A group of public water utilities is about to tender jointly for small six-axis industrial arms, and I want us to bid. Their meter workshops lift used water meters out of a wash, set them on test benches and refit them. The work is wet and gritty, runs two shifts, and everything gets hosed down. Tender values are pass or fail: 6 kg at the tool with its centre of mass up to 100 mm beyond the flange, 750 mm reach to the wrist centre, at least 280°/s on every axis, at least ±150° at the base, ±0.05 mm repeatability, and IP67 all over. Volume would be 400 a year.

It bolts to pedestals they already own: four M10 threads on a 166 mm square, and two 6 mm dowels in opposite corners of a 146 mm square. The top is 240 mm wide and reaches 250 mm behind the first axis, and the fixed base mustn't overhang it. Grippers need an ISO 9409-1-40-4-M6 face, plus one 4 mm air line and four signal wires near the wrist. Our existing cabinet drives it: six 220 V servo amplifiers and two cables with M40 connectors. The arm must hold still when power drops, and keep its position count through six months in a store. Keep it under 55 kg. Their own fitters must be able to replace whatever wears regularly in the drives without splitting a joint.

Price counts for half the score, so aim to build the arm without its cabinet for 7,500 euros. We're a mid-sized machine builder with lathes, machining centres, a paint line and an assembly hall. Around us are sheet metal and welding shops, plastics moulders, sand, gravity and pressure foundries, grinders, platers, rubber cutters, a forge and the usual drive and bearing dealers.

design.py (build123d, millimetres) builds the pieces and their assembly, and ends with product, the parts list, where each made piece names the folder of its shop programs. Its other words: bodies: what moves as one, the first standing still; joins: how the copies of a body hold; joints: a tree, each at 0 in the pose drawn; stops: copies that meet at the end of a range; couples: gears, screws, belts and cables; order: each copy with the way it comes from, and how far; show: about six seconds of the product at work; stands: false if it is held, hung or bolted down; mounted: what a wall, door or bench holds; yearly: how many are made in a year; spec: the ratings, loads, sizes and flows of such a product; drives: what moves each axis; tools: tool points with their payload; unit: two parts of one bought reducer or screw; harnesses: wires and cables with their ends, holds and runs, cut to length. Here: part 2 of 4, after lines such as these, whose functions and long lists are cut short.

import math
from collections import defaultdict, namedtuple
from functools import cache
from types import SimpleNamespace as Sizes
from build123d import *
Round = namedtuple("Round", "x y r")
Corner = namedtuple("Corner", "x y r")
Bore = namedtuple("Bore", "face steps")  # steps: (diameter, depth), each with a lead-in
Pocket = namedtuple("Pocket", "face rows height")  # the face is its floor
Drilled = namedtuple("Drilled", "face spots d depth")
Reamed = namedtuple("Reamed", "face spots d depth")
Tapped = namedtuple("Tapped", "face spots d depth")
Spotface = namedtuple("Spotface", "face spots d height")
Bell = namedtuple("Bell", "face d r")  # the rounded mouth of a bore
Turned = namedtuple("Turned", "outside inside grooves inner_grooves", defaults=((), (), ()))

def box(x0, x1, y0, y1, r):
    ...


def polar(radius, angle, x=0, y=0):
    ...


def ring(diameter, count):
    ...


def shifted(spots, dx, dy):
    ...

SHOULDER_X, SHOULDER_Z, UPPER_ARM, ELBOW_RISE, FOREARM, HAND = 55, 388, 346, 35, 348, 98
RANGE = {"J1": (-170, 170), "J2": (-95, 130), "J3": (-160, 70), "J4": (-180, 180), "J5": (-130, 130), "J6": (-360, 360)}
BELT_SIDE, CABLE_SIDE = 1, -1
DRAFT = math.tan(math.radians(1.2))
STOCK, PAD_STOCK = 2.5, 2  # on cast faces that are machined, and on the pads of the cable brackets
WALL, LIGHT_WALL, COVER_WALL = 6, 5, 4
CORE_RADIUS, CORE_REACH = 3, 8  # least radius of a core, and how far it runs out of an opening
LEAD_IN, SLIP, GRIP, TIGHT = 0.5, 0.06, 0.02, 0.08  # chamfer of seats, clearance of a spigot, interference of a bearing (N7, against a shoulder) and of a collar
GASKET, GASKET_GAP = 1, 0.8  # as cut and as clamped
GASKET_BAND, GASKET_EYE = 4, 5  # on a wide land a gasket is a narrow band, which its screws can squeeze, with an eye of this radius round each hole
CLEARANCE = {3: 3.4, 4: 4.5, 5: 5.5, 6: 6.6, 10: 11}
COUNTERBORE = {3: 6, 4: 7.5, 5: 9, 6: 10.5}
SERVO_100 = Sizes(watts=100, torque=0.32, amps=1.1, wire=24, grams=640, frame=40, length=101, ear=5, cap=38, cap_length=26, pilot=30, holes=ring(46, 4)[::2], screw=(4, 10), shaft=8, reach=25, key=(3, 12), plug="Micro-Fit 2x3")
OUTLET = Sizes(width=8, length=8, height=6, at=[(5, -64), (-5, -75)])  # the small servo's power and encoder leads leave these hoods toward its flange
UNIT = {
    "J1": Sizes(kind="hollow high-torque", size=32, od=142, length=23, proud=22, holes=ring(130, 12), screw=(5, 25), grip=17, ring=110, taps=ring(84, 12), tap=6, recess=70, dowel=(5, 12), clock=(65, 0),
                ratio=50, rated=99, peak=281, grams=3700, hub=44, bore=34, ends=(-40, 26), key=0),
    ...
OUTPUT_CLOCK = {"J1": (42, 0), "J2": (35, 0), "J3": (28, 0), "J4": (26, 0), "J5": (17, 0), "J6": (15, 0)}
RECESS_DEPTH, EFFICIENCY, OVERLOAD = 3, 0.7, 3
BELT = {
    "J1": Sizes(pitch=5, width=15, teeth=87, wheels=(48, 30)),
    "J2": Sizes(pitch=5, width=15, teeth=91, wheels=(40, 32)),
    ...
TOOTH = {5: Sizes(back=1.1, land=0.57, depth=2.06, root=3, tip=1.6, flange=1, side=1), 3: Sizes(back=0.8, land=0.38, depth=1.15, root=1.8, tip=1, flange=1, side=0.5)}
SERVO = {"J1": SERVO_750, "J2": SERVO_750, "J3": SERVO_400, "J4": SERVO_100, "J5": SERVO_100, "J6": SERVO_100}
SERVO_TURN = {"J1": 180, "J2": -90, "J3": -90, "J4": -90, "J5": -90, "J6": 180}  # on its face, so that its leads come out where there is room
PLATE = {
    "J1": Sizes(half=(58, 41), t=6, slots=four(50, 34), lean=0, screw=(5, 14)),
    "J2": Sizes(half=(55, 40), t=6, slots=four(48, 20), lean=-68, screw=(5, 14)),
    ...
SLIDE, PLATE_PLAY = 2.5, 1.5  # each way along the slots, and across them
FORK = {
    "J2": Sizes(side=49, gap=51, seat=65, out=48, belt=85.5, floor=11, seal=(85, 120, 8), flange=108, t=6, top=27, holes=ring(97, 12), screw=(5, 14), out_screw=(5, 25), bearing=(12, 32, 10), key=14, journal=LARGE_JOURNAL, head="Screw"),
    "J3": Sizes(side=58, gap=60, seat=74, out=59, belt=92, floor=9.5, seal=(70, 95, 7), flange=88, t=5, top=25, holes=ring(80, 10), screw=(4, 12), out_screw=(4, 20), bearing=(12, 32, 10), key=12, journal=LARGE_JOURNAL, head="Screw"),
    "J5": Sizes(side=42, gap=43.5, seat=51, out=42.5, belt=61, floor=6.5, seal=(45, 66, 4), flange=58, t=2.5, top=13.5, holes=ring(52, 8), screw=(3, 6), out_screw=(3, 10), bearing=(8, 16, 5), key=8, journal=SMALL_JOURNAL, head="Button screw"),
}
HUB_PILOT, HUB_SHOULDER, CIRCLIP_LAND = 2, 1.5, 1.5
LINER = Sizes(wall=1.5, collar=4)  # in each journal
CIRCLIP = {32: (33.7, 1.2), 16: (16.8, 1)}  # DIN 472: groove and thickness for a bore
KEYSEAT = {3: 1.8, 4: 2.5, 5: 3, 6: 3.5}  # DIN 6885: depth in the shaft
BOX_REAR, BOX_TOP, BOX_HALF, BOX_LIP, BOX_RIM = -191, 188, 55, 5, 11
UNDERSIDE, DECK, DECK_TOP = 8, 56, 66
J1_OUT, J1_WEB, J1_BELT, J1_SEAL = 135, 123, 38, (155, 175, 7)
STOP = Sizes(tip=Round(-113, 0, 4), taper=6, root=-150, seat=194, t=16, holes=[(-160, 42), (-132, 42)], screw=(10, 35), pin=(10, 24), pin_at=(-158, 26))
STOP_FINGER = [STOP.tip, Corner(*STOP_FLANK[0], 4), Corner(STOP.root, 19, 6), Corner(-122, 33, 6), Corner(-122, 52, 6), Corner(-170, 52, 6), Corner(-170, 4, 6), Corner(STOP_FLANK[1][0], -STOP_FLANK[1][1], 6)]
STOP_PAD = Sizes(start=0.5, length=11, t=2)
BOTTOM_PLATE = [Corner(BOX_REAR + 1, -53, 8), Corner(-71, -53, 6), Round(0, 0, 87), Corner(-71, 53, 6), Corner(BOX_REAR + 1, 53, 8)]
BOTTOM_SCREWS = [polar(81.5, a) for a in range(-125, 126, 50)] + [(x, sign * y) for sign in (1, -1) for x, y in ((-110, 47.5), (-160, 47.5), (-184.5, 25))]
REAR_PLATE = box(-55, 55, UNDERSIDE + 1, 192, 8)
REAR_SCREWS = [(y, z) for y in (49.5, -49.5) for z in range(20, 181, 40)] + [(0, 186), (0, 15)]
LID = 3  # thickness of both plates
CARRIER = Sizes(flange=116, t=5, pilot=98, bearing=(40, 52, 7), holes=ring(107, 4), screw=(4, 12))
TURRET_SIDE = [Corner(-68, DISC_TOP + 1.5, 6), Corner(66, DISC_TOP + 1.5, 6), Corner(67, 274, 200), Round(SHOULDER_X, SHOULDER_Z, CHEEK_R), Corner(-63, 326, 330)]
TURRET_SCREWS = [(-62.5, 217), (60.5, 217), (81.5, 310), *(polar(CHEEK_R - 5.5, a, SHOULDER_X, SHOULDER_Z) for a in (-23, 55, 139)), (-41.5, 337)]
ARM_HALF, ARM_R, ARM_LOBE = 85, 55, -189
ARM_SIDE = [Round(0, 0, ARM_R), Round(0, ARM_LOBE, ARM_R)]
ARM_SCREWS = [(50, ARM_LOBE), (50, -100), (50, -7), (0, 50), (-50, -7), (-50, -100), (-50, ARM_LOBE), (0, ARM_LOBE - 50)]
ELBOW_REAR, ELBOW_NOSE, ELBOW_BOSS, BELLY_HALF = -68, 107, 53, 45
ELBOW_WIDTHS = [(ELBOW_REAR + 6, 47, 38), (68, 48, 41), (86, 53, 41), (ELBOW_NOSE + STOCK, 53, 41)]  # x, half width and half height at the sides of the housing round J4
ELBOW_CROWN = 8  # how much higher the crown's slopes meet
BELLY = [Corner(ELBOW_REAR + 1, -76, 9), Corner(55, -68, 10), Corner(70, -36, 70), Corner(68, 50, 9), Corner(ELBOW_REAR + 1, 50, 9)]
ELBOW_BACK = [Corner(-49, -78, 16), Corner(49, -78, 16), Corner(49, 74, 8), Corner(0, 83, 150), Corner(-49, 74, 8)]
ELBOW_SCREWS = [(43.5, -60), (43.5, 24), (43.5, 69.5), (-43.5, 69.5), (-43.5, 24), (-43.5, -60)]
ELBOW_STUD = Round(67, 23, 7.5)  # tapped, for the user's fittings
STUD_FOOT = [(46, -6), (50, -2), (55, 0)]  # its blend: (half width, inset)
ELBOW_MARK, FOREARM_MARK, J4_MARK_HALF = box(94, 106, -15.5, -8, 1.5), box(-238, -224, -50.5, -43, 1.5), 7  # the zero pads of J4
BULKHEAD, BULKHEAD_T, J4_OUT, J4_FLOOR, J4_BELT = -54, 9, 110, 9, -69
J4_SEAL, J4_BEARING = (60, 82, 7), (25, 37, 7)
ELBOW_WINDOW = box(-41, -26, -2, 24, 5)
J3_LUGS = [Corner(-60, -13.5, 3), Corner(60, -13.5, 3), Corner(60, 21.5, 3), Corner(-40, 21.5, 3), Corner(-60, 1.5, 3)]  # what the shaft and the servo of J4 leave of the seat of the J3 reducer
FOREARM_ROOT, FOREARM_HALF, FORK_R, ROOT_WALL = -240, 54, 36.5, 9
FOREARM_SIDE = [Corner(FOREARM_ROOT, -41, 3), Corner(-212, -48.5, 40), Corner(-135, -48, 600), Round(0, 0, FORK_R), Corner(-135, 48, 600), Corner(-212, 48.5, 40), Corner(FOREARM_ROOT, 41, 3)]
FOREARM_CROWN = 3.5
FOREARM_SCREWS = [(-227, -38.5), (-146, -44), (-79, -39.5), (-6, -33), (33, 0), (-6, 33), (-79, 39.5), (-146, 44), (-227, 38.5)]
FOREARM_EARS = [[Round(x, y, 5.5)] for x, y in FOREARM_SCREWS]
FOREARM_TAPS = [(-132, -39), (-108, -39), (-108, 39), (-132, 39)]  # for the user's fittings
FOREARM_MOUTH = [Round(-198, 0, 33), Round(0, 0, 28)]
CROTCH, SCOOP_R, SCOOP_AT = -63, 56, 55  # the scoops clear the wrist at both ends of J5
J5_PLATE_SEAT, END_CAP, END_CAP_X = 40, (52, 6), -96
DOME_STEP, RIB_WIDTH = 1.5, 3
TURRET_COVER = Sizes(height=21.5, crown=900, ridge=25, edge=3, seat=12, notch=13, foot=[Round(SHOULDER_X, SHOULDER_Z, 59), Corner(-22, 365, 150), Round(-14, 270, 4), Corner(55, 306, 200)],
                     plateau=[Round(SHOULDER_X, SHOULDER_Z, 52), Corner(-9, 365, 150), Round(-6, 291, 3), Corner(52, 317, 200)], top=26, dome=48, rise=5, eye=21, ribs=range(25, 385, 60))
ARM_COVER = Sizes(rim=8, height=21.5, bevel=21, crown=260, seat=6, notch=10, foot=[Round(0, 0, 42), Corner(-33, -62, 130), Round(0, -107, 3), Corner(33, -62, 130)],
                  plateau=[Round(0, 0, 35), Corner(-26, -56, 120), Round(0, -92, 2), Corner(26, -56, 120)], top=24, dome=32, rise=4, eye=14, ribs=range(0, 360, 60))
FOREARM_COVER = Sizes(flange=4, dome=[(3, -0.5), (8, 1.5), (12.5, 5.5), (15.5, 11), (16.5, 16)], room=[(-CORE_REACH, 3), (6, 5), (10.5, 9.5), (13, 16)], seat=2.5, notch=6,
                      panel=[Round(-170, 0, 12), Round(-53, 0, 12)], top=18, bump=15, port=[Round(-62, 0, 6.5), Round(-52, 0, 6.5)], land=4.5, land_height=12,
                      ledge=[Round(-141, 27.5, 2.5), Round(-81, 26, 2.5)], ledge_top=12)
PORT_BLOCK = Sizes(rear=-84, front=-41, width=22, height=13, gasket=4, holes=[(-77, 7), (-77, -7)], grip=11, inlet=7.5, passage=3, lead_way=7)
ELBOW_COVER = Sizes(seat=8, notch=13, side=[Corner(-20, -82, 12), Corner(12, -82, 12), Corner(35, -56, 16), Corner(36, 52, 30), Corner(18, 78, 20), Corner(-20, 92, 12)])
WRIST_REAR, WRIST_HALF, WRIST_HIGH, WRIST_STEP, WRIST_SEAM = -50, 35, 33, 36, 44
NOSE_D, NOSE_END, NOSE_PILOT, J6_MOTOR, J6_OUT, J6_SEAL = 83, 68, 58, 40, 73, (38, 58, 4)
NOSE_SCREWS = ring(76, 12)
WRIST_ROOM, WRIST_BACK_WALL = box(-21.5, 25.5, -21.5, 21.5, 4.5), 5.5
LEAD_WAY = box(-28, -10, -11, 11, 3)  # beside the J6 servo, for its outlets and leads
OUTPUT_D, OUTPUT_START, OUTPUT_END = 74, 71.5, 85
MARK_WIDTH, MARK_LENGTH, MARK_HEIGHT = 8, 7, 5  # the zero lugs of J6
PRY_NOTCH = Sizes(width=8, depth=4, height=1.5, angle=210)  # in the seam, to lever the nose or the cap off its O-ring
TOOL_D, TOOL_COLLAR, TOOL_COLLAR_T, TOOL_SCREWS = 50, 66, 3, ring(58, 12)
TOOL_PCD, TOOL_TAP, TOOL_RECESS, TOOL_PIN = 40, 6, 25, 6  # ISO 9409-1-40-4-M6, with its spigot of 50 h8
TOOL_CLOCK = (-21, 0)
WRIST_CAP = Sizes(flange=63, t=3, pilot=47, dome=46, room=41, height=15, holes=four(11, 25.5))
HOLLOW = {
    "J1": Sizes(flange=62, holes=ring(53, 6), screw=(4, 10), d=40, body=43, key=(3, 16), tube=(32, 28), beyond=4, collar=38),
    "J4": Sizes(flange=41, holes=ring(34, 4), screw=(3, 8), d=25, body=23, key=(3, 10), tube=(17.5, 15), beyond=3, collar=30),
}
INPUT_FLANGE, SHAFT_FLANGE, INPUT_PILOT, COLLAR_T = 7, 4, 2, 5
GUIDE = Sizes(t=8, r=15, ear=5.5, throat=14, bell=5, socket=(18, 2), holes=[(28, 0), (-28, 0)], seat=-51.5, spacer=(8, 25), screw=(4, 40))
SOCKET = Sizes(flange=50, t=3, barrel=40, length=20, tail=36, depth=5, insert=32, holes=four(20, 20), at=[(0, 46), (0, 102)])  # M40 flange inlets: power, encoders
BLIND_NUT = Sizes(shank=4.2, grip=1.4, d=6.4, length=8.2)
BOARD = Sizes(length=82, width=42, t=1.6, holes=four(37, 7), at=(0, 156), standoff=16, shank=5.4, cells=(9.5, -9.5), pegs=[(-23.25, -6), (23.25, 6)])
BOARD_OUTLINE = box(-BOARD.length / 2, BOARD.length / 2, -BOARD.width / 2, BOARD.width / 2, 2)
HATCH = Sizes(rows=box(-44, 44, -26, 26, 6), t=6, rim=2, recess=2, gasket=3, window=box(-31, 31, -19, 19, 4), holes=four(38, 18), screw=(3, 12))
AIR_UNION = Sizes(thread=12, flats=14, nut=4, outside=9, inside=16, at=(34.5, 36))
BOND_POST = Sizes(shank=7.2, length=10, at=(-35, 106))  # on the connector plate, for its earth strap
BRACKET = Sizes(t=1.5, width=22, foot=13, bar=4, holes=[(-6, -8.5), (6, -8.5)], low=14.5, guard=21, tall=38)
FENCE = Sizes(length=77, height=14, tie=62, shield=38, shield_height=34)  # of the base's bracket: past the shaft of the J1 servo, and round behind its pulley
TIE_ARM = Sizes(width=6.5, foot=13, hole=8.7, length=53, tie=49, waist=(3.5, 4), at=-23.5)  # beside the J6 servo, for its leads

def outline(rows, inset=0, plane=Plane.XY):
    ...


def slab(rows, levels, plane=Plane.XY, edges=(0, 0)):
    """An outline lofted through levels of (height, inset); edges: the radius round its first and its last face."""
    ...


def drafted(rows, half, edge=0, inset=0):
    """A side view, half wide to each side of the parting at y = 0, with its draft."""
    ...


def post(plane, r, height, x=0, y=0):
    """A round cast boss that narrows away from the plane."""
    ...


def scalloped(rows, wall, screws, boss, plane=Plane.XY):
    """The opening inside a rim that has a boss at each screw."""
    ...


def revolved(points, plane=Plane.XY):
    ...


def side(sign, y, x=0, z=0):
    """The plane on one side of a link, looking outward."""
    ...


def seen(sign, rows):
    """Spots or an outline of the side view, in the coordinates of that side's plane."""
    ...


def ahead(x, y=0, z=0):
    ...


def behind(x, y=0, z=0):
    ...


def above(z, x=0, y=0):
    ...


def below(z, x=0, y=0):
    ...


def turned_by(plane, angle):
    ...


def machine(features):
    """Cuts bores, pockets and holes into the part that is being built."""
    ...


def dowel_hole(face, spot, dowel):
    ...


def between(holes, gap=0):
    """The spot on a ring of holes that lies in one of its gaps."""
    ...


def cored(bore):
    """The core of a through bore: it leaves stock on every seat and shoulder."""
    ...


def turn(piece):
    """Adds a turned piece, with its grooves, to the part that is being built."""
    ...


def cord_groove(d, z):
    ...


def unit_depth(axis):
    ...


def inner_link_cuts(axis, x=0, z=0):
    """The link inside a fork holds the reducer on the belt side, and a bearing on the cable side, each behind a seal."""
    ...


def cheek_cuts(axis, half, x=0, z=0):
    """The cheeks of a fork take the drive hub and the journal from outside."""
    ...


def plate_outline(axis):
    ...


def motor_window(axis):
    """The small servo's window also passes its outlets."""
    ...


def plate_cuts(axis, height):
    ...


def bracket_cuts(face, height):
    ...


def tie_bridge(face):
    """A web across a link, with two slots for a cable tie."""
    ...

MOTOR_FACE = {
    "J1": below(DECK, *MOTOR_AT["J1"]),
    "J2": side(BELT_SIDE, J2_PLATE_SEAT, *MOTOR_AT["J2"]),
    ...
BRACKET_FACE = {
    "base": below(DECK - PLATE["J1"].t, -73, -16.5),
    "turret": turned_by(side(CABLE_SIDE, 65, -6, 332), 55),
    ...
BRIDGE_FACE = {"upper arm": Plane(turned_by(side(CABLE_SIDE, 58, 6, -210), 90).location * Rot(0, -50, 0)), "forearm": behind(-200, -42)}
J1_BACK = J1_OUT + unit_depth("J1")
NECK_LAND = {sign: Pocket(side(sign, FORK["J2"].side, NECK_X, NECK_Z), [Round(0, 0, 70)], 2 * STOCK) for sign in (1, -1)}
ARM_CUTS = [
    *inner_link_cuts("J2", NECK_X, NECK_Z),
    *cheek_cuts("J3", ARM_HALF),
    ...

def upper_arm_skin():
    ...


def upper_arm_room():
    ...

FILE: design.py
def make_upper_arm():
    with BuildPart() as arm:
        add(upper_arm_skin())
        add(upper_arm_room(), mode=Mode.SUBTRACT)
        for sign in (1, -1):
            split(bisect_by=side(sign, ARM_HALF), keep=Keep.BOTTOM)
        machine([*NECK_LAND.values(), *ARM_CUTS])
    return arm.part


# Elbow

J4_BACK = J4_OUT - unit_depth("J4")
GUIDE_SEAT = behind(GUIDE.seat, 0, ELBOW_RISE)
ELBOW_CUTS = [
    *inner_link_cuts("J3"),
    Bore(ahead(ELBOW_NOSE, 0, ELBOW_RISE), [(J4_SEAL[1], J4_SEAL[2]), (UNIT["J4"].od, ELBOW_NOSE - J4_BACK), (UNIT["J4"].ring - 5, ELBOW_NOSE - J4_BACK + J4_FLOOR)]),
    dowel_hole(ahead(J4_BACK, 0, ELBOW_RISE), UNIT["J4"].clock, UNIT["J4"].dowel),
    Tapped(ahead(J4_BACK, 0, ELBOW_RISE), UNIT["J4"].holes, 4, J4_FLOOR),
    Pocket(behind(BULKHEAD, 0, ELBOW_RISE), [Round(0, 0, 23)], STOCK + 1),
    Bore(behind(BULKHEAD, 0, ELBOW_RISE), [(J4_BEARING[1] - GRIP, J4_BEARING[2]), (J4_BEARING[1] - 3, BULKHEAD_T)]),
    Spotface(GUIDE_SEAT, GUIDE.holes, GUIDE.spacer[0] + 4, GUIDE.seat - BULKHEAD + STOCK + 1),
    Tapped(GUIDE_SEAT, GUIDE.holes, GUIDE.screw[0], BULKHEAD + BULKHEAD_T - GUIDE.seat),
    *plate_cuts("J4", BULKHEAD - ELBOW_REAR),
    *bracket_cuts(BRACKET_FACE["elbow"], STOCK + 1),
    Tapped(behind(ELBOW_REAR), ELBOW_SCREWS, 4, 9),
    *(Tapped(side(sign, FORK["J3"].side, *ELBOW_STUD[:2]), [(0, 0)], 5, 8) for sign in (1, -1)),
]


def j4_housing(widths, inset):
    """The crowned body round J4."""
    faces = []
    for x, half, flank in widths:
        rows = [Corner(-half, -flank, 4), Corner(0, -flank - ELBOW_CROWN, 220), Corner(half, -flank, 4), Corner(half, flank, 4), Corner(0, flank + ELBOW_CROWN, 220), Corner(-half, flank, 4)]
        faces.append(outline(rows, inset, ahead(x, 0, ELBOW_RISE)))
    with BuildPart() as body:
        loft(faces, ruled=True)
    return body.part


@cache
def elbow_skin():
    with BuildPart() as skin:
        add(j4_housing(ELBOW_WIDTHS, 0))
        add(drafted(BELLY, BELLY_HALF, 8))
        add(slab(ELBOW_BACK, [(STOCK, 0), (-14, 0), (-24, 6)], behind(ELBOW_REAR)))
        add(drafted([Round(0, 0, ELBOW_BOSS)], FORK["J3"].side + STOCK))
        add(drafted([ELBOW_STUD], FORK["J3"].side + STOCK))
        add([slab(seen(sign, [ELBOW_STUD]), STUD_FOOT, side(sign, 0)) for sign in (1, -1)])
        add(drafted(ELBOW_MARK, J4_MARK_HALF, 1))
    return skin.part


@cache
def elbow_room():
    fork, front = FORK["J3"], BULKHEAD + BULKHEAD_T
    back = fork.out - unit_depth("J3")
    with BuildPart() as room:
        add(j4_housing([ELBOW_WIDTHS[0], (J4_BACK - J4_FLOOR, *ELBOW_WIDTHS[1][1:])], LIGHT_WALL))
        add(drafted(BELLY, BELLY_HALF - LIGHT_WALL, CORE_RADIUS, LIGHT_WALL))
        split(bisect_by=behind(front), keep=Keep.BOTTOM)
        with BuildPart(mode=Mode.SUBTRACT):  # the cup of the J3 reducer
            add(post(side(BELT_SIDE, fork.side), ELBOW_BOSS - 2, back - fork.floor - fork.side))
            with BuildSketch(side(CABLE_SIDE, -back - STOCK - 1)):
                Circle(ELBOW_BOSS)
                add(outline(J3_LUGS), mode=Mode.SUBTRACT)
            extrude(amount=2 * fork.floor, mode=Mode.SUBTRACT)
        add(post(side(CABLE_SIDE, fork.side), 40, -19), mode=Mode.SUBTRACT)
        extrude(scalloped(ELBOW_BACK, LIGHT_WALL, ELBOW_SCREWS, 5, behind(BULKHEAD - STOCK)), amount=BULKHEAD - ELBOW_REAR + CORE_REACH, dir=(-1, 0, 0))
        extrude(outline(motor_window("J4"), 0, MOTOR_FACE["J4"].offset(5)), amount=-BULKHEAD_T - 5.5)
        extrude(outline(ELBOW_WINDOW, 0, ahead(BULKHEAD - 5)), amount=BULKHEAD_T + 6)
        add([cored(bore) for bore in ELBOW_CUTS if isinstance(bore, Bore)])
    return room.part


def make_elbow_housing():
    with BuildPart() as elbow:
        add(elbow_skin())
        add(elbow_room(), mode=Mode.SUBTRACT)
        for face in (side(1, FORK["J3"].side), side(-1, FORK["J3"].side), ahead(ELBOW_NOSE), behind(ELBOW_REAR)):
            split(bisect_by=face, keep=Keep.BOTTOM)
        machine(ELBOW_CUTS)
    return elbow.part


# Forearm

J4_PILOT = J4_OUT - FOREARM - FOREARM_ROOT
ROOT_INSIDE = FOREARM_ROOT + ROOT_WALL
ROOT_SEAT = Pocket(side(CABLE_SIDE, -24), box(ROOT_INSIDE, ROOT_INSIDE + 22, -34, 34, 10.5), FOREARM_HALF + 24)  # under the heads of the J4 output screws
PORT_SEAT = side(CABLE_SIDE, FORK["J5"].seat)
ACCESS_BORE = Bore(ahead(CROTCH), [(END_CAP[0], CROTCH - END_CAP_X), (END_CAP[0] - 3, CROTCH + 3 - END_CAP_X)])  # the driver's way to those screws
FOREARM_CUTS = [
    *cheek_cuts("J5", FOREARM_HALF),
    Bore(behind(FOREARM_ROOT), [(UNIT["J4"].ring, J4_PILOT), (HOLLOW["J4"].collar, J4_PILOT + COLLAR_T), (HOLLOW["J4"].tube[1] + 3, ROOT_WALL + 2)]),
    Drilled(behind(FOREARM_ROOT + J4_PILOT), UNIT["J4"].taps, CLEARANCE[UNIT["J4"].tap], ROOT_WALL),
    dowel_hole(behind(FOREARM_ROOT + J4_PILOT), (-OUTPUT_CLOCK["J4"][0], 0), UNIT["J4"].dowel),
    ROOT_SEAT,
    ACCESS_BORE,
    Pocket(PORT_SEAT, box(PORT_BLOCK.rear - 3, PORT_BLOCK.front + 3, -PORT_BLOCK.width / 2 - 3, PORT_BLOCK.width / 2 + 3, 6.5), STOCK),
    Tapped(PORT_SEAT, PORT_BLOCK.holes, 3, 6),
    *bracket_cuts(BRACKET_FACE["forearm"], STOCK),
    *plate_cuts("J5", FOREARM_HALF - J5_PLATE_SEAT),
    *(Tapped(side(sign, FOREARM_HALF), spots, d, 7) for sign in (1, -1) for spots, d in ((FOREARM_SCREWS, 3), (FOREARM_TAPS, 4))),
]


def crowned(rows, half, inset):
    with BuildPart() as body:
        loft([outline(rows, inset - FOREARM_CROWN * (1 - (y / FOREARM_HALF) ** 2), Plane.XZ.offset(y)) for y in (-half, 0, half)])
    return body.part


def wrist_sweep(margin):
    """The fork's gap, scooped above and below."""
    gap = FORK["J5"].gap + margin
    with BuildPart() as sweep:
        with Locations(Plane.XZ), Locations(*(polar(SCOOP_AT, angle) for angle in RANGE["J5"])):
            Sphere(SCOOP_R + margin)
        extrude(outline(box(CROTCH - margin, 80, -gap - 1, gap + 1, 10 + margin)), amount=70, both=True)
        Box(400, 2 * gap, 400, mode=Mode.INTERSECT)
    return sweep.part


@cache
def forearm_skin():
    rows = [row._replace(x=FOREARM_ROOT - STOCK - 1) if row.x == FOREARM_ROOT else row for row in FOREARM_SIDE]
    with BuildPart() as skin:
        add(crowned(rows, FOREARM_HALF + STOCK, 0))
        add([drafted(ear, FOREARM_HALF + STOCK) for ear in FOREARM_EARS])
        add(drafted(FOREARM_MARK, J4_MARK_HALF, 1))
        split(bisect_by=behind(FOREARM_ROOT - STOCK), keep=Keep.BOTTOM)
        add(wrist_sweep(0), mode=Mode.SUBTRACT)
    return skin.part


@cache
def forearm_room():
    floor, face = FORK["J5"].seat + 1.5, MOTOR_FACE["J5"]
    with BuildPart() as room:
        add(crowned(FOREARM_SIDE, FOREARM_HALF - 12, LIGHT_WALL))
        split(bisect_by=behind(ROOT_INSIDE + 1.5), keep=Keep.BOTTOM)
        add(wrist_sweep(LIGHT_WALL), mode=Mode.SUBTRACT)
        add(post(behind(CROTCH), END_CAP[0] / 2 + WALL + 2, CROTCH - END_CAP_X + 3), mode=Mode.SUBTRACT)
        for sign in (1, -1):
            extrude(outline(FOREARM_MOUTH, 0, side(sign, floor)), amount=FOREARM_HALF + CORE_REACH - floor)
            extrude(outline(box(ROOT_INSIDE + 2, END_CAP_X, -32, 32, 12), 0, side(sign, FOREARM_HALF + CORE_REACH)), amount=-CORE_REACH - 14)
        add(tie_bridge(BRIDGE_FACE["forearm"]), mode=Mode.SUBTRACT)
        extrude(outline(box(-40, 80, -60, 60, 3), 0, face.offset(-7)), amount=9.5, mode=Mode.SUBTRACT)  # the motor's wall
        extrude(outline(box(END_CAP_X - 2, CROTCH, -20, 20, 3), 0, side(BELT_SIDE, J5_PLATE_SEAT - 6)), amount=-8, mode=Mode.SUBTRACT)  # a web from it to the boss: no feather edge of sand
        extrude(outline(motor_window("J5"), 0, face.offset(5)), amount=-15)
        add([cored(bore) for bore in FOREARM_CUTS if isinstance(bore, Bore)])
    return room.part


def make_forearm():
    with BuildPart() as forearm:
        add(forearm_skin())
        add(forearm_room(), mode=Mode.SUBTRACT)
        for face in (side(1, FOREARM_HALF), side(-1, FOREARM_HALF), behind(FOREARM_ROOT)):
            split(bisect_by=face, keep=Keep.BOTTOM)
        machine(FOREARM_CUTS)
    return forearm.part


# Wrist housing

WRIST_CUTS = [
    *inner_link_cuts("J5"),
    Bore(ahead(WRIST_SEAM), [(NOSE_PILOT, WRIST_SEAM - J6_MOTOR + 3)]),
    Tapped(ahead(WRIST_SEAM), NOSE_SCREWS, 3, WRIST_SEAM - WRIST_STEP),
    dowel_hole(ahead(WRIST_SEAM), between(NOSE_SCREWS), UNIT["J6"].dowel),
    Bore(behind(WRIST_REAR), [(WRIST_CAP.pilot, WRIST_BACK_WALL)]),
    Tapped(behind(WRIST_REAR), WRIST_CAP.holes, 3, 6),
]


@cache
def wrist_skin():
    with BuildPart() as skin:
        add(drafted(box(WRIST_REAR - STOCK, WRIST_SEAM, -WRIST_HIGH, WRIST_HIGH, 5), WRIST_HALF, 4))
        add(revolved([(0, -60), (NOSE_D / 2 + 8, -60), (NOSE_D / 2 - 0.5, WRIST_STEP + 1), (0, WRIST_STEP + 1)], ahead(0)), mode=Mode.INTERSECT)
        add(drafted([Round(0, 0, FORK_R - 0.5), Corner(WRIST_STEP + 3, -12, 2), Corner(WRIST_STEP + 3, 12, 2)], FORK["J5"].side - 3))
        add(drafted([Round(0, 0, FORK_R)], FORK["J5"].side + STOCK))
        with BuildSketch(ahead(WRIST_STEP)):
            Circle(NOSE_D / 2)
        extrude(amount=WRIST_SEAM + STOCK - WRIST_STEP)
    return skin.part


@cache
def wrist_room():
    with BuildPart() as room:
        add([slab(rows, [(WRIST_REAR + WRIST_BACK_WALL, 0), (J6_MOTOR - 1.5, 0)], ahead(0)) for rows in (WRIST_ROOM, LEAD_WAY)])
        add([cored(bore) for bore in WRIST_CUTS if isinstance(bore, Bore)])
    return room.part


def make_wrist_housing():
    with BuildPart() as wrist:
        add(wrist_skin())
        add(wrist_room(), mode=Mode.SUBTRACT)
        for face in (side(1, FORK["J5"].side), side(-1, FORK["J5"].side), ahead(WRIST_SEAM), behind(WRIST_REAR)):
            split(bisect_by=face, keep=Keep.BOTTOM)
        machine(WRIST_CUTS)
    return wrist.part


# Covers. Each lies on z = 0 and is cast with stock below that.


def cover_cuts(screws, m, size):
    return [Spotface(above(size.seat), screws, size.notch, 28), Drilled(below(0), seen(1, screws), CLEARANCE[m], size.seat + 1)]


def crown(radius, height, x=0):
    """What lies under a cover's vault."""
    return Solid.make_cylinder(radius, 1200, Plane((x, -600, height - radius), x_dir=(0, 0, -1), z_dir=(0, 1, 0)))


def dome(radius, rise, plane):
    with BuildPart() as cap:
        with BuildSketch(Plane(plane.origin, plane.x_dir, -plane.y_dir)):
            with BuildLine():
                Polyline((radius, 0), (radius, -1), (0, -1), (0, rise))
                TangentArc((0, rise), (radius, 0), tangent=(1, 0))
            make_face()
        revolve(axis=Axis(plane.origin, plane.z_dir))
    return cap.part


def axis_boss(cover):
    """The drop-shaped plateau over a joint, with its ribbed dome and dimpled eye."""
    (x, y, _), rim = cover.plateau[0], cover.top + DOME_STEP
    with BuildPart() as boss:
        loft([outline(cover.foot, -1, above(cover.height - 8)), outline(cover.foot, 0, above(cover.height - 3.5)), outline(cover.plateau, 0, above(cover.top))], ruled=True)
        add(slab([Round(x, y, cover.dome + 0.5)], [(cover.top - 1, -2), (rim, 0)]))
        add(dome(cover.dome, cover.rise, above(rim, x, y)))
        with BuildPart():
            with BuildSketch(above(cover.top - 1, x, y)):
                for angle in cover.ribs:
                    Rectangle(cover.dome - 1, RIB_WIDTH, rotation=angle, align=(Align.MIN, Align.CENTER))
                Circle(cover.eye)
            extrude(amount=3 * cover.rise)
            add(dome(cover.dome + 4, cover.rise + 1, above(rim + 0.2, x, y)), mode=Mode.INTERSECT)
        add(dome(cover.eye - 3, 2.5, below(rim + cover.rise + 1, x, y)), mode=Mode.SUBTRACT)
    return boss.part


def cover_bosses(screws, notch, height):
    return [slab([Round(x, y, notch / 2 + 2.5)], [(-2 * CORE_REACH, 0), (height, -2 * height * DRAFT)]) for x, y in screws]


def cover(skin, room, cuts):
    with BuildPart() as shell:
        add(skin)
        add(room, mode=Mode.SUBTRACT)
        split(bisect_by=Plane.XY)
        machine(cuts)
    return shell.part


TURRET_COVER_CUTS = {sign: cover_cuts(seen(sign, TURRET_SCREWS), 4, TURRET_COVER) for sign in (1, -1)}


@cache
def turret_cover_skin(sign):
    size = TURRET_COVER
    if sign == BELT_SIDE:
        return turret_cover_skin(CABLE_SIDE).mirror(Plane.XZ)
    with BuildPart() as skin:
        add(slab(TURRET_SIDE, [(-STOCK, 0), (size.top, 1)]))
        add(crown(size.crown, size.height, size.ridge), mode=Mode.INTERSECT)
        fillet(skin.faces().sort_by(Axis.Z)[-1].edges(), size.edge)
        add(axis_boss(size))
    return skin.part


@cache
def turret_cover_room(sign):
    size = TURRET_COVER
    if sign == BELT_SIDE:
        return turret_cover_room(CABLE_SIDE).mirror(Plane.XZ)
    with BuildPart() as room:
        add(slab(TURRET_SIDE, [(-CORE_REACH, LIGHT_WALL), (size.top, LIGHT_WALL + 1)]))
        add(crown(size.crown, size.height - COVER_WALL, size.ridge), mode=Mode.INTERSECT)
        fillet(room.faces().sort_by(Axis.Z)[-1].edges(), 2)
        add(slab(size.plateau[:1], [(10, 0), (size.top - COVER_WALL, 6), (size.top + 1, 32)]))
        add(cover_bosses(TURRET_SCREWS, size.notch, size.top), mode=Mode.SUBTRACT)
    return room.part


def make_turret_cable_cover():
    return cover(turret_cover_skin(CABLE_SIDE), turret_cover_room(CABLE_SIDE), TURRET_COVER_CUTS[CABLE_SIDE])


def make_turret_belt_cover():
    return cover(turret_cover_skin(BELT_SIDE), turret_cover_room(BELT_SIDE), TURRET_COVER_CUTS[BELT_SIDE])


ARM_COVER_CUTS = cover_cuts(ARM_SCREWS, 4, ARM_COVER)


@cache
def arm_cover_skin():
    size = ARM_COVER
    with BuildPart() as skin:
        add(slab(ARM_SIDE, [(-STOCK, 0), (size.rim, 0.5), (size.height + 1, size.bevel)]))
        fillet(skin.edges().filter_by_position(Axis.Z, size.rim - 0.1, size.rim + 0.1), 4)
        add(crown(size.crown, size.height), mode=Mode.INTERSECT)
        add(axis_boss(size))
    return skin.part


@cache
def arm_cover_room():
    size = ARM_COVER
    with BuildPart() as room:
        add(slab(ARM_SIDE, [(-CORE_REACH, LIGHT_WALL), (size.rim - 2, LIGHT_WALL + 0.5), (size.height - 3, size.bevel + 2)]))
        add(crown(size.crown, size.height - COVER_WALL), mode=Mode.INTERSECT)
        add(slab(size.plateau[:1], [(12, 0), (size.top - COVER_WALL, 4), (size.top - 1, 22)]))
        add(cover_bosses(ARM_SCREWS, size.notch, size.top), mode=Mode.SUBTRACT)
    return room.part


def make_arm_cover():
    return cover(arm_cover_skin(), arm_cover_room(), ARM_COVER_CUTS)


ELBOW_COVER_CUTS = cover_cuts(ELBOW_SCREWS, 4, ELBOW_COVER)


def elbow_hood(inset, edge, start):
    with BuildPart() as hood:
        add(slab(ELBOW_BACK, [(start, inset), (40, inset + 1.5)]))
        add(slab(ELBOW_COVER.side, [(inset - 50, inset), (50 - inset, inset)], Plane((0, 0, 0), x_dir=(0, 0, 1), z_dir=(-1, 0, 0)), (edge, edge)), mode=Mode.INTERSECT)
    return hood.part


def elbow_cover_skin():
    return elbow_hood(0, 8, -STOCK)


def elbow_cover_room():
    with BuildPart() as room:
        add(elbow_hood(COVER_WALL + 0.5, 4, -CORE_REACH))
        add(cover_bosses(ELBOW_SCREWS, ELBOW_COVER.notch, 40), mode=Mode.SUBTRACT)
    return room.part


def make_elbow_cover():
    return cover(elbow_cover_skin(), elbow_cover_room(), ELBOW_COVER_CUTS)


HUB_RELIEF = Pocket(below(1), [Round(0, 0, FORK["J5"].flange / 2 + 0.5)], 1)  # over the screw heads of J5
FOREARM_COVER_CUTS = [*cover_cuts(FOREARM_SCREWS, 3, FOREARM_COVER), Drilled(below(0), FOREARM_TAPS, CLEARANCE[4], FOREARM_COVER.flange), HUB_RELIEF]
PORT_LAND = [end._replace(r=end.r + FOREARM_COVER.land) for end in FOREARM_COVER.port]
USER_PORT = [Pocket(below(FOREARM_COVER.land_height), [end._replace(r=end.r + 2) for end in PORT_LAND], STOCK), Pocket(below(FOREARM_COVER.top + 0.5), FOREARM_COVER.port, FOREARM_COVER.top + 0.5 - FOREARM_COVER.land_height)]


@cache
def forearm_cover_skin():
    size = FOREARM_COVER
    roof = size.dome[-1][0]
    with BuildPart() as skin:
        add([slab(rows, [(-STOCK, 0), (size.flange, 0.2)]) for rows in (FOREARM_SIDE, *FOREARM_EARS)])
        loft([outline(FOREARM_MOUTH, inset, above(height)) for height, inset in size.dome])
        add(slab(size.panel, [(roof - 1, 0), (size.top, 1.5)]))
        add(slab(size.ledge, [(size.flange - 1, -0.8), (size.ledge_top, 0)]))
        add(dome(size.bump, 5, above(roof - 1)))
    return skin.part


def forearm_cover_room():
    return slab(FOREARM_MOUTH, FOREARM_COVER.room)


def forearm_port_room():
    """The cable cover has a pad inside, round its port."""
    size = FOREARM_COVER
    with BuildPart() as room:
        add(forearm_cover_room())
        add(slab(PORT_LAND, [(size.land_height - 2, 0), (size.top, -1)]), mode=Mode.SUBTRACT)
    return room.part


def make_forearm_belt_cover():
    return cover(forearm_cover_skin(), forearm_cover_room(), FOREARM_COVER_CUTS)


def make_forearm_cable_cover():
    return cover(forearm_cover_skin(), forearm_port_room(), [*FOREARM_COVER_CUTS, *USER_PORT])


# Turned pieces


def turned(piece, cuts=()):
    with BuildPart() as part:
        turn(piece)
        machine(cuts)
    return part.part


def through(z, spots, m, depth):
    return Drilled(above(z), spots, CLEARANCE[m], depth)


def out_grip(screw):
    """How far from a reducer's output face the head of such a screw bears."""
    return screw[1] - 1.5 * screw[0]


def hub_bearings(axis):
    """From where to where the input shaft's two bearings lie: at the two ends of the drive hub."""
    fork = FORK[axis]
    return HUB_SHOULDER - HUB_PILOT, fork.top - CIRCLIP_LAND - CIRCLIP[fork.bearing[1]][1] - 0.1

def drive_hub(axis):
    """Joins a cheek to the reducer's output, and carries the input shaft. Two of its own screws in the jacking taps lift it out"""
    fork, unit = FORK[axis], UNIT[axis]
    seat, bore, (first, last) = fork.seat - fork.out, fork.bearing[1], hub_bearings(axis)
    face, grip, count = seat + fork.t, out_grip(fork.out_screw), len(fork.holes)
    outside = [(unit.recess - SLIP, -HUB_PILOT, 0), (unit.ring - SLIP, 0, seat), (fork.flange, seat, face), (bore + 6, face, fork.top)]
    piece = Turned(outside, [(bore - 2.5, -HUB_PILOT, first), (bore, first, fork.top)], [cord_groove(unit.ring, seat - 2.8)], [(CIRCLIP[bore][0], last, fork.top - CIRCLIP_LAND)])
    return piece, [through(face, fork.holes, fork.screw[0], fork.t), Spotface(above(grip), unit.taps, COUNTERBORE[unit.tap], face - grip), through(grip, unit.taps, unit.tap, grip),
                   Tapped(above(face), [between(fork.holes, count // 4 + gap) for gap in (0, count // 2)], fork.screw[0], fork.t),
                   dowel_hole(below(0), OUTPUT_CLOCK[axis], unit.dowel), dowel_hole(above(face), between(fork.holes), unit.dowel)]


def make_j2_drive_hub():
    return turned(*drive_hub("J2"))


def make_j3_drive_hub():
    return turned(*drive_hub("J3"))


def make_j5_drive_hub():
    return turned(*drive_hub("J5"))


def journal(axis):
    """The hollow stub on the cable side of a fork: pilot, seal track and a seat on which the bearing floats"""
    fork, size = FORK[axis], FORK[axis].journal
    pilot, track = fork.gap - fork.seat - 0.5, fork.side - fork.seat - size.seal[2] - 1.5
    end = track - 0.5 - size.bearing[2]
    outside = [(size.bearing[0] - SLIP / 3, end, track), (size.seal[0], track, pilot), (size.pilot - SLIP, pilot, 0), (size.flange, 0, size.t)]
    return Turned(outside, [(size.bore, end, size.t)], [cord_groove(size.pilot, -2.8)]), [through(size.t, size.holes, size.screw[0], size.t)]


def make_large_journal():
    return turned(*journal("J2"))


def make_small_journal():
    return turned(*journal("J5"))


def journal_liner(axis):
    """Keeps the harness off the steel at both mouths of a journal"""
    bore, start, end = journal(axis)[0].inside[0]
    return Turned([(bore + TIGHT, start, end), (bore + LINER.collar, end, end + LINER.wall)], [(bore - 2 * LINER.wall, start, end + LINER.wall)]), []


def make_large_journal_liner():
    return turned(*journal_liner("J2"))


def make_small_journal_liner():
    return turned(*journal_liner("J5"))


def pulley_half(axis):
    belt = BELT[axis]
    return belt.width / 2 + TOOTH[belt.pitch].side + TOOTH[belt.pitch].flange


def key_outline(width, length):
    return [Round((width - length) / 2, 0, width / 2), Round((length - width) / 2, 0, width / 2)]


def keyseats(axis):
    fork, unit = FORK[axis], UNIT[axis]
    return [Plane((unit.bore / 2 - KEYSEAT[unit.key], 0, z), x_dir=(0, 0, 1), z_dir=(1, 0, 0)) for z in (unit.ends[1] - 1 - fork.key / 2, fork.belt - fork.out)]


def input_shaft(axis):
    """From the driven pulley to the wave generator, keyed to both. A bearing is pressed on against each side of its collar"""
    fork, unit, (first, last) = FORK[axis], UNIT[axis], hub_bearings(axis)
    end, seat, width = unit.bore - SLIP / 2, unit.bore + GRIP / 2, fork.bearing[2]
    outside = [(end, unit.ends[1] - fork.key - 3, first - 1.5), (seat, first, first + width), (unit.bore + 2.5, first + width, last - width), (seat, last - width, last),
               (end, last + 1.5, fork.belt - fork.out + pulley_half(axis) + LEAD_IN)]
    return Turned(outside), [Pocket(face, key_outline(unit.key, fork.key), KEYSEAT[unit.key]) for face in keyseats(axis)]


def make_j2_input_shaft():
    return turned(*input_shaft("J2"))


def make_j3_input_shaft():
    return turned(*input_shaft("J3"))


def make_j5_input_shaft():
    return turned(*input_shaft("J5"))


J1_INPUT, J4_INPUT = J1_OUT - UNIT["J1"].ends[1], J4_OUT + UNIT["J4"].ends[0]
HOLLOW_REACH = {  # from the reducer's input end to the bearing and to the belt
    "J1": (J1_INPUT - DECK + CARRIER.t - CARRIER.bearing[2], J1_INPUT - J1_BELT),
    "J4": (J4_INPUT - BULKHEAD - J4_BEARING[2], J4_INPUT - J4_BELT),
}


def hollow_keyseat(axis):
    size = HOLLOW[axis]
    return Plane((size.d / 2 - KEYSEAT[size.key[0]], 0, HOLLOW_REACH[axis][1]), x_dir=(0, 0, 1), z_dir=(1, 0, 0))


def hollow_shaft(axis):
    """Lengthens a reducer's hollow input to its belt: bolted to the input's flange, and keyed to the pulley. That of J4 is waisted, to clear the reducer of J3"""
    size, unit, (bearing, belt) = HOLLOW[axis], UNIT[axis], HOLLOW_REACH[axis]
    end = belt + pulley_half(axis) + LEAD_IN
    outside = [(size.flange + 4, -INPUT_PILOT, SHAFT_FLANGE), (size.body, SHAFT_FLANGE, bearing - 2 * max(0, size.d - size.body)), (size.d - SLIP / 2, bearing, end)]
    piece = Turned(outside, [(size.flange, -INPUT_PILOT, 0), (unit.bore, 0, end)])
    return piece, [Drilled(below(0), size.holes, CLEARANCE[size.screw[0]], SHAFT_FLANGE), Pocket(hollow_keyseat(axis), key_outline(*size.key), KEYSEAT[size.key[0]])]


def make_j1_input_shaft():
    return turned(*hollow_shaft("J1"))


def make_j4_input_shaft():
    return turned(*hollow_shaft("J4"))


def cable_tube(axis):
    """Keeps the harness off the spinning input shaft. The reducer shuts its collar in. That of J4 is metal, and has a rounded mouth there"""
    outer, inner = HOLLOW[axis].tube
    end = {"J1": J1_BACK - J1_BELT, "J4": J4_OUT - J4_BELT}[axis] + pulley_half(axis) + HOLLOW[axis].beyond
    return Turned([(HOLLOW[axis].collar + TIGHT, -COLLAR_T, 0), (outer, 0, end)], [(inner, -COLLAR_T, end)]), [Bell(below(-COLLAR_T), inner, 2)] * (axis == "J4")


def make_j1_cable_tube():
    return turned(*cable_tube("J1"))


def make_j4_cable_tube():
    return turned(*cable_tube("J4"))


def bearing_carrier():
    _, bore, width = CARRIER.bearing
    shoulder = CARRIER.t - width
    piece = Turned([(CARRIER.pilot - SLIP, shoulder - 3, 0), (CARRIER.flange, 0, CARRIER.t)], [(bore - 3, shoulder - 3, shoulder), (bore - GRIP, shoulder, CARRIER.t)])
    return piece, [through(CARRIER.t, CARRIER.holes, CARRIER.screw[0], CARRIER.t)]


def make_bearing_carrier():
    return turned(*bearing_carrier())


def mark_arc(d):
    """Radius and half angle at which the cutter stops beside a zero lug."""
    radius = d / 2 + MARK_HEIGHT
    return radius, math.degrees(math.asin((MARK_WIDTH / 2 + MARK_HEIGHT) / radius))


def beside_mark(d, z):
    """What is milled off a collar to leave a zero lug."""
    radius, angle = mark_arc(d)
    with BuildSketch(above(z)) as waste:
        Circle(radius + 1)
        Circle(d / 2, mode=Mode.SUBTRACT)
        Polygon((0, 0), polar(2 * radius, 90 - angle), polar(2 * radius, 90 + angle), align=None, mode=Mode.SUBTRACT)
        with Locations(polar(radius - 0.01, 90 - angle), polar(radius - 0.01, 90 + angle)):
            Circle(MARK_HEIGHT)
    return waste.sketch


def pry_notch(d, z, angle):
    size = PRY_NOTCH
    return Pocket(turned_by(below(z + size.height), -angle), box(d / 2 - size.depth, d / 2 + 8, -size.width / 2, size.width / 2, 3.5), size.height)


J6_BACK, J6_SEAL_AT = J6_OUT - unit_depth("J6"), NOSE_END - J6_SEAL[2]
NOSE = Turned([(NOSE_PILOT - SLIP, J6_MOTOR, WRIST_SEAM), (NOSE_D, WRIST_SEAM, NOSE_END - MARK_LENGTH), (NOSE_D + 2 * MARK_HEIGHT, NOSE_END - MARK_LENGTH, NOSE_END)],
              [(SERVO_100.pilot, J6_MOTOR, J6_BACK), (UNIT["J6"].od, J6_BACK, J6_SEAL_AT), (J6_SEAL[1], J6_SEAL_AT, NOSE_END)], [cord_groove(NOSE_PILOT, J6_MOTOR + 2.2)])
NOSE_CUTS = [through(NOSE_END, NOSE_SCREWS, 3, NOSE_END - WRIST_SEAM), Tapped(above(J6_BACK), UNIT["J6"].holes, 3, J6_BACK - J6_MOTOR), Tapped(above(J6_BACK), SERVO_100.holes, 4, J6_BACK - J6_MOTOR),
             Tapped(above(J6_BACK), [(TIE_ARM.at, 0)], 3, J6_BACK - J6_MOTOR), dowel_hole(above(J6_BACK), UNIT["J6"].clock, UNIT["J6"].dowel), dowel_hole(below(WRIST_SEAM), between(NOSE_SCREWS), UNIT["J6"].dowel), pry_notch(NOSE_D, WRIST_SEAM, PRY_NOTCH.angle)]


def make_wrist_nose():
    with BuildPart() as nose:
        turn(NOSE)
        extrude(beside_mark(NOSE_D, NOSE_END), amount=-MARK_LENGTH, mode=Mode.SUBTRACT)
        machine(NOSE_CUTS)
    return nose.part


OUTPUT_SCREW, TOOL_SEAT = (3, 10), OUTPUT_END - TOOL_COLLAR_T
OUTPUT_GRIP = J6_OUT + out_grip(OUTPUT_SCREW)
OUTPUT_DISC = Turned([(OUTPUT_D, OUTPUT_START, OUTPUT_END - MARK_LENGTH), (OUTPUT_D + 2 * MARK_HEIGHT, OUTPUT_END - MARK_LENGTH, OUTPUT_END)],
                     [(UNIT["J6"].ring, OUTPUT_START, J6_OUT), (UNIT["J6"].recess, J6_OUT, TOOL_SEAT), (TOOL_COLLAR, TOOL_SEAT, OUTPUT_END)])
OUTPUT_CUTS = [Spotface(above(OUTPUT_GRIP), UNIT["J6"].taps, COUNTERBORE[3], TOOL_SEAT - OUTPUT_GRIP), through(OUTPUT_GRIP, UNIT["J6"].taps, 3, OUTPUT_GRIP - J6_OUT), Tapped(above(TOOL_SEAT), TOOL_SCREWS, 3, 7),
               dowel_hole(below(J6_OUT), OUTPUT_CLOCK["J6"], UNIT["J6"].dowel), dowel_hole(above(TOOL_SEAT), TOOL_CLOCK, UNIT["J6"].dowel)]


def make_output_disc():
    with BuildPart() as disc:
        turn(OUTPUT_DISC)
        extrude(beside_mark(OUTPUT_D, OUTPUT_END), amount=-MARK_LENGTH, mode=Mode.SUBTRACT)
        machine(OUTPUT_CUTS)
    return disc.part


TOOL_FLANGE = Turned([(TOOL_COLLAR - SLIP, TOOL_SEAT, OUTPUT_END), (TOOL_D - SLIP / 3, OUTPUT_END, HAND)])
TOOL_CUTS = [Bore(above(HAND), [(TOOL_RECESS, 6)]), Tapped(above(HAND), ring(TOOL_PCD, 4), TOOL_TAP, 9), Reamed(above(HAND), [(0, TOOL_PCD / 2)], TOOL_PIN, 7),
             Drilled(below(TOOL_SEAT), TOOL_SCREWS, CLEARANCE[3], TOOL_COLLAR_T), dowel_hole(below(TOOL_SEAT), TOOL_CLOCK, UNIT["J6"].dowel)]


def make_tool_flange():
    return turned(TOOL_FLANGE, TOOL_CUTS)


def wrist_cap():
    size = WRIST_CAP
    piece = Turned([(size.pilot - SLIP, -4, 0), (size.flange, 0, size.t), (size.dome, size.t, size.height)], grooves=[cord_groove(size.pilot, -1.8)])
    return piece, [Pocket(below(size.height - 2.5), [Round(0, 0, size.room / 2)], size.height + 1.5), Drilled(below(0), size.holes, CLEARANCE[3], size.t), *(pry_notch(size.flange, 0, angle) for angle in (90, 270))]


def make_wrist_cap():
    return turned(*wrist_cap())


# Plates, gaskets, cable holders and the board


def plate(rows, thickness, spots, d, openings=(), cuts=(), ears=()):
    with BuildPart() as sheet:
        with BuildSketch():
            add([outline(part) for part in (rows, *ears)])
            for opening in openings:
                add(opening, mode=Mode.SUBTRACT)
            with Locations(*spots):
                Circle(d / 2, mode=Mode.SUBTRACT)
        extrude(amount=thickness)
        machine(cuts)
    return sheet.part


def blank(rows, thickness, cuts=()):
    """A thick plate, whose holes are drilled."""
    with BuildPart() as block:
        extrude(outline(rows), amount=thickness)
        machine(cuts)
    return block.part


def motor_plate_cuts(axis):
    servo, t = SERVO[axis], PLATE[axis].t
    cuts = [Bore(above(t), [(servo.pilot, t)]), Tapped(turned_by(above(t), SERVO_TURN[axis]), servo.holes, servo.screw[0], t)]
    if axis == "J1":  # it carries the base's cable bracket
        cuts.append(Tapped(Plane(MOTOR_FACE[axis].to_local_coords(BRACKET_FACE["base"].origin)), BRACKET.holes, 4, t))
    return cuts


def motor_plate(axis, machined=True):
    size = PLATE[axis]
    with BuildSketch() as slots:
        with Locations(*size.slots):
            SlotCenterToCenter(2 * SLIDE, CLEARANCE[size.screw[0]] + 0.2, rotation=size.lean)
    return plate(plate_outline(axis), size.t, [(0, 0)], SERVO[axis].pilot - 2, slots.faces(), motor_plate_cuts(axis) if machined else ())


def make_j1_motor_plate():
    return motor_plate("J1")


def make_j2_motor_plate():
    return motor_plate("J2")


def make_j3_motor_plate():
    return motor_plate("J3")


def make_small_motor_plate():
    return motor_plate("J4")


def make_bottom_plate():
    return plate(BOTTOM_PLATE, LID, BOTTOM_SCREWS, CLEARANCE[4])


SOCKET_SCREWS = [spot for at in SOCKET.at for spot in shifted(SOCKET.holes, *at)]
STANDOFFS, BLIND_NUTS = shifted(BOARD.holes, *BOARD.at), SOCKET_SCREWS + shifted(HATCH.holes, *BOARD.at)
CONNECTOR_CUTS = [Reamed(above(LID), spots, size.shank, LID + 1) for spots, size in ((BLIND_NUTS, BLIND_NUT), (STANDOFFS, BOARD), ([BOND_POST.at], BOND_POST))]


def connector_plate(cuts):
    holes = [*(Round(*at, SOCKET.tail / 2 + 0.25) for at in SOCKET.at), Round(*AIR_UNION.at, AIR_UNION.thread / 2 + 0.1)]
    return plate(REAR_PLATE, LID, REAR_SCREWS, CLEARANCE[4], [*(outline([hole]) for hole in holes), outline(HATCH.window, 0, above(0, *BOARD.at))], cuts)


def make_connector_plate():
    return connector_plate(CONNECTOR_CUTS)


def lid_gasket(rows, screws):
    """The band runs along the line of the screws, so that they don't dish the plate"""
    with BuildPart() as gasket:
        with BuildSketch():
            add(outline(rows, (BOX_RIM - GASKET_BAND) / 2))
            add(outline(rows, (BOX_RIM + GASKET_BAND) / 2), mode=Mode.SUBTRACT)
            with Locations(*screws):
                Circle(GASKET_EYE)
                Circle(CLEARANCE[4] / 2, mode=Mode.SUBTRACT)
        extrude(amount=GASKET)
    return gasket.part


def make_bottom_gasket():
    return lid_gasket(BOTTOM_PLATE, BOTTOM_SCREWS)


def make_connector_gasket():
    return lid_gasket(REAR_PLATE, REAR_SCREWS)


def make_turret_gasket():
    return plate(TURRET_SIDE, GASKET, TURRET_SCREWS, CLEARANCE[4], [scalloped(TURRET_SIDE, WALL, TURRET_SCREWS, 5)])


def make_arm_gasket():
    return plate(ARM_SIDE, GASKET, ARM_SCREWS, CLEARANCE[4], [scalloped(ARM_SIDE, WALL, ARM_SCREWS, 5)])


def make_elbow_gasket():
    return plate(ELBOW_BACK, GASKET, ELBOW_SCREWS, CLEARANCE[4], [scalloped(ELBOW_BACK, LIGHT_WALL, ELBOW_SCREWS, 5)])


def make_forearm_gasket():
    opening = [scalloped(FOREARM_SIDE, GASKET_BAND, FOREARM_SCREWS + FOREARM_TAPS, GASKET_EYE), outline(FOREARM_MOUTH, -1)]
    return plate(FOREARM_SIDE, GASKET, FOREARM_SCREWS, CLEARANCE[3], [*opening, *(outline([Round(*at, CLEARANCE[4] / 2)]) for at in FOREARM_TAPS)], ears=FOREARM_EARS)


def make_socket_gasket():
    half = SOCKET.flange / 2
    return plate(box(-half, half, -half, half, 4), GASKET, SOCKET.holes, CLEARANCE[3], [outline([Round(0, 0, SOCKET.tail / 2 + 0.25)])])


HATCH_RECESS = [Corner(x - math.copysign(HATCH.rim, x), y - math.copysign(HATCH.rim, y), r - HATCH.rim) for x, y, r in HATCH.rows]
HATCH_CUTS = [Pocket(below(HATCH.recess), HATCH_RECESS, HATCH.recess), Drilled(below(HATCH.recess), HATCH.holes, CLEARANCE[3], HATCH.t - HATCH.recess)]


def make_battery_hatch():
    return blank(HATCH.rows, HATCH.t, HATCH_CUTS)


def make_hatch_gasket():
    return plate(HATCH_RECESS, HATCH.gasket, HATCH.holes, CLEARANCE[3], [outline(HATCH.window)])


def make_port_gasket():
    with BuildPart() as gasket:
        with BuildSketch():
            add(outline(PORT_LAND))
            add(outline(FOREARM_COVER.port, 2), mode=Mode.SUBTRACT)  # the collars of plug and socket centre it
        extrude(amount=PORT_BLOCK.gasket)
    return gasket.part


AIR_PORT, SIGNAL_PORT = (above(PORT_BLOCK.height, end.x) for end in FOREARM_COVER.port)
AIR_INLET = behind(PORT_BLOCK.rear, 0, PORT_BLOCK.inlet)
PORT_CUTS = [
    Pocket(below(PORT_BLOCK.lead_way, SIGNAL_PORT.origin.X), [Round(0, 0, 3.5), Round(0, -PORT_BLOCK.width / 2 - 4, 3.5)], PORT_BLOCK.lead_way),
    Tapped(AIR_PORT, [(0, 0)], 5, 7.5),
    Tapped(SIGNAL_PORT, [(0, 0)], 5, PORT_BLOCK.height - PORT_BLOCK.lead_way),
    Tapped(AIR_INLET, [(0, 0)], 5, 5.5),
    Drilled(AIR_INLET, [(0, 0)], PORT_BLOCK.passage, AIR_PORT.origin.X - PORT_BLOCK.rear),
    Spotface(above(PORT_BLOCK.grip), PORT_BLOCK.holes, COUNTERBORE[3], PORT_BLOCK.height - PORT_BLOCK.grip),
    through(PORT_BLOCK.grip, PORT_BLOCK.holes, 3, PORT_BLOCK.grip),
]


def make_port_block():
    size = PORT_BLOCK
    with BuildPart() as block:
        with Locations((size.rear, 0)):
            Box(size.front - size.rear, size.width, size.height, align=(Align.MIN, Align.CENTER, Align.MIN))
        machine(PORT_CUTS)
    return block.part


def bent_strip(width, foot, height, plane=Plane.YZ):
    """Adds a strip with one square bend to the part that is being built."""
    t = BRACKET.t
    with BuildSketch(plane) as bend:
        Polygon((-foot, 0), (0, 0), (0, height), (-t, height), (-t, t), (-foot, t), align=None)
        fillet(bend.vertices().sort_by_distance((0, 0))[0], 2 * t)
        fillet(bend.vertices().sort_by_distance((-t, t))[0], t)
    extrude(bend.sketch, amount=width / 2, both=True)


def tie_slot(x, height):
    with Locations((x, 0, height - 1.5 * BRACKET.bar)):
        Box(BRACKET.width - 2 * BRACKET.bar, 4 * BRACKET.t, BRACKET.bar, mode=Mode.SUBTRACT)


def cable_bracket(height, tie):
    """An angle with a slot that the harness is tied through"""
    with BuildPart() as bracket:
        bent_strip(BRACKET.width, BRACKET.foot, height)
        tie_slot(0, tie)
        machine([through(BRACKET.t, BRACKET.holes, 4, BRACKET.t)])
    return bracket.part


def make_cable_bracket():
    return cable_bracket(BRACKET.low, BRACKET.low)


def make_elbow_cable_bracket():
    return cable_bracket(BRACKET.guard, BRACKET.low)


def make_base_cable_bracket():
    """Its fence stands between the harness and the J1 drive, and slides with the motor."""
    t, top = BRACKET.t, BRACKET.tall
    with BuildPart() as bracket:
        add(cable_bracket(top, top))
        with Locations((-BRACKET.width / 2, 0, top)):
            Box(FENCE.length - BRACKET.width / 2 - 3 * t, t, FENCE.height, align=Align.MAX)
        bent_strip(FENCE.height, FENCE.shield, 4 * t, Plane((-FENCE.length, 0, top - FENCE.height / 2), x_dir=(0, 1, 0), z_dir=(0, 0, -1)))
        with Locations((-FENCE.length, -FENCE.shield, top)):
            Box(t, FENCE.shield - 3 * t, FENCE.shield_height, align=(Align.MIN, Align.MIN, Align.MAX))
        tie_slot(-FENCE.tie, top)
    return bracket.part


def make_wrist_cable_bracket():
    """The leads are tied to its waist before the J6 drive goes into the wrist. The servo's flank keeps it from turning."""
    size = TIE_ARM
    with BuildPart() as bracket:
        bent_strip(size.width, size.foot, size.length)
        with Locations((size.width / 2, 0, size.tie), (-size.width / 2, 0, size.tie)):
            Box(size.width - size.waist[0], 4 * BRACKET.t, size.waist[1], mode=Mode.SUBTRACT)
        machine([through(BRACKET.t, [(0, -size.hole)], 3, BRACKET.t)])
    return bracket.part


GUIDE_OUTLINE = [row for spot in GUIDE.holes for row in (Round(*spot, GUIDE.ear), Round(0, 0, GUIDE.r))]
GUIDE_CUTS = [Pocket(below(GUIDE.socket[1]), [Round(0, 0, GUIDE.socket[0] / 2)], GUIDE.socket[1]), Drilled(above(GUIDE.t), [(0, 0)], GUIDE.throat, GUIDE.t - GUIDE.socket[1]),
              Bell(above(GUIDE.t), GUIDE.throat, GUIDE.bell), through(GUIDE.t, GUIDE.holes, GUIDE.screw[0], GUIDE.t)]


def make_j4_cable_guide():
    return blank(GUIDE_OUTLINE, GUIDE.t, GUIDE_CUTS)


STOP_CUTS = [through(STOP.t, STOP.holes, STOP.screw[0], STOP.t), Reamed(above(STOP.t), [STOP.pin_at], STOP.pin[0], STOP.t + 1)]


def make_stop_finger():
    return blank(STOP_FINGER, STOP.t, STOP_CUTS)


def stop_flank(sign):
    """The face of the finger under the middle of a pad."""
    x, y = polar(STOP_PAD.start + STOP_PAD.length / 2, 180 - STOP.taper, *polar(STOP.tip.r, 90 - STOP.taper, STOP.tip.x))
    return Plane((x, sign * y, STOP.seat + STOP.t / 2), x_dir=polar(1, -sign * STOP.taper), z_dir=polar(1, sign * (90 - STOP.taper)))


def make_stop_pad():
    with BuildPart() as pad:
        with BuildSketch():
            RectangleRounded(STOP_PAD.length, STOP.t - 2, 2)
        extrude(amount=STOP_PAD.t)
    return pad.part


def make_battery_board():
    return plate(BOARD_OUTLINE, BOARD.t, BOARD.holes, 3.2, cuts=[Drilled(above(BOARD.t), shifted(BOARD.pegs, 0, y), 2.65, BOARD.t) for y in BOARD.cells])


# Bought units and standard parts


def sleeve(outer, inner, start, end):
    return revolved([(inner / 2, start), (outer / 2, start), (outer / 2, end), (inner / 2, end)])


def unit_inside(axis):
    """Back, inner face of the back wall, end of the output ring, and the flexspline's diameter and floor."""
    unit = UNIT[axis]
    bearing = -max(unit.proud + 0.3 * unit.length, 2.5 * unit.tap)
    return -unit_depth(axis), 0.1 * unit.length - unit_depth(axis), bearing, round(2.54 * unit.size, 1), -2.7 * unit.tap if axis in FORK else bearing - 1


def make_reducer_housing(axis):
    unit, (back, wall, bearing, cup, _) = UNIT[axis], unit_inside(axis)
    opening = 0 if axis in FORK else unit.bore if unit.ends[1] > 0 else unit.hub + 0.2
    piece = Turned([(unit.od - SLIP / 2, back, -unit.proud)], [(opening, back, wall), (cup + 0.2, wall, bearing - 0.1), (unit.ring + 0.1, bearing - 0.1, -unit.proud)])
    m = unit.screw[0]
    return turned(piece, [through(-unit.proud, unit.holes, m, unit.length), Spotface(above(back + unit.grip), unit.holes, COUNTERBORE[m], unit.length), dowel_hole(below(back), *seen(1, [unit.clock]), unit.dowel)])


def output_taps(axis):
    return [Tapped(above(0), UNIT[axis].taps, UNIT[axis].tap, 1.9 * UNIT[axis].tap)]


def make_reducer_output(axis):
    unit, (_, wall, bearing, cup, floor) = UNIT[axis], unit_inside(axis)
    inside = [(cup - 2, wall + 0.5, floor), (unit.hub + 0.1, floor, -RECESS_DEPTH), (unit.recess, -RECESS_DEPTH, 0)]
    return turned(Turned([(cup, wall + 0.5, bearing), (unit.ring - SLIP / 2, bearing, 0)], inside), [*output_taps(axis), dowel_hole(above(0), OUTPUT_CLOCK[axis], unit.dowel)])


def keyway(bore, key):
    """Cuts a keyway toward +x through the part that is being built."""
    Box(bore / 2 + key - KEYSEAT[key] + 0.2, key + SLIP / 2, 200, align=(Align.MIN, Align.CENTER, Align.CENTER), mode=Mode.SUBTRACT)


def input_face(axis):
    """The end of a hollow unit's input: beyond the output at J1, behind the housing at J4."""
    start, end = UNIT[axis].ends
    return above(end) if end > 0 else below(start)


def input_taps(axis):
    return [Tapped(input_face(axis), HOLLOW[axis].holes, HOLLOW[axis].screw[0], INPUT_FLANGE)] if axis in HOLLOW else []


def make_wave_generator(axis):
    unit, (_, wall, _, cup, floor) = UNIT[axis], unit_inside(axis)
    with BuildPart() as generator:
        turn(Turned([(unit.hub - SLIP / 3, *unit.ends)], [(unit.bore, *unit.ends)]))
        add(sleeve(cup - 2.2, unit.hub - 2, wall + 1, wall + 1 + 0.3 * unit.length))
        if axis in HOLLOW:
            add(input_face(axis).location * sleeve(HOLLOW[axis].flange - SLIP / 3, unit.hub - 2, -INPUT_FLANGE, 0))
            machine(input_taps(axis))
        else:
            keyway(unit.bore, unit.key)
        if axis in FORK:  # the shoulder for its bearing in the output
            add(sleeve(unit.hub + 4, unit.hub - 1, wall + 2, floor - 0.1))
    return generator.part


def servo_sockets(servo):
    """Where power and encoder leave: the outlets on the side of the small servo, the sockets' mouths on the shoulder of the others."""
    if servo is SERVO_100:
        return [above(z, (servo.frame + OUTLET.height) / 2, y) for y, z in OUTLET.at]
    return [turned_by(below(servo.cap_length - servo.length - 10, servo.frame / 2 - 7, y), 90) for y in (9, -9)]
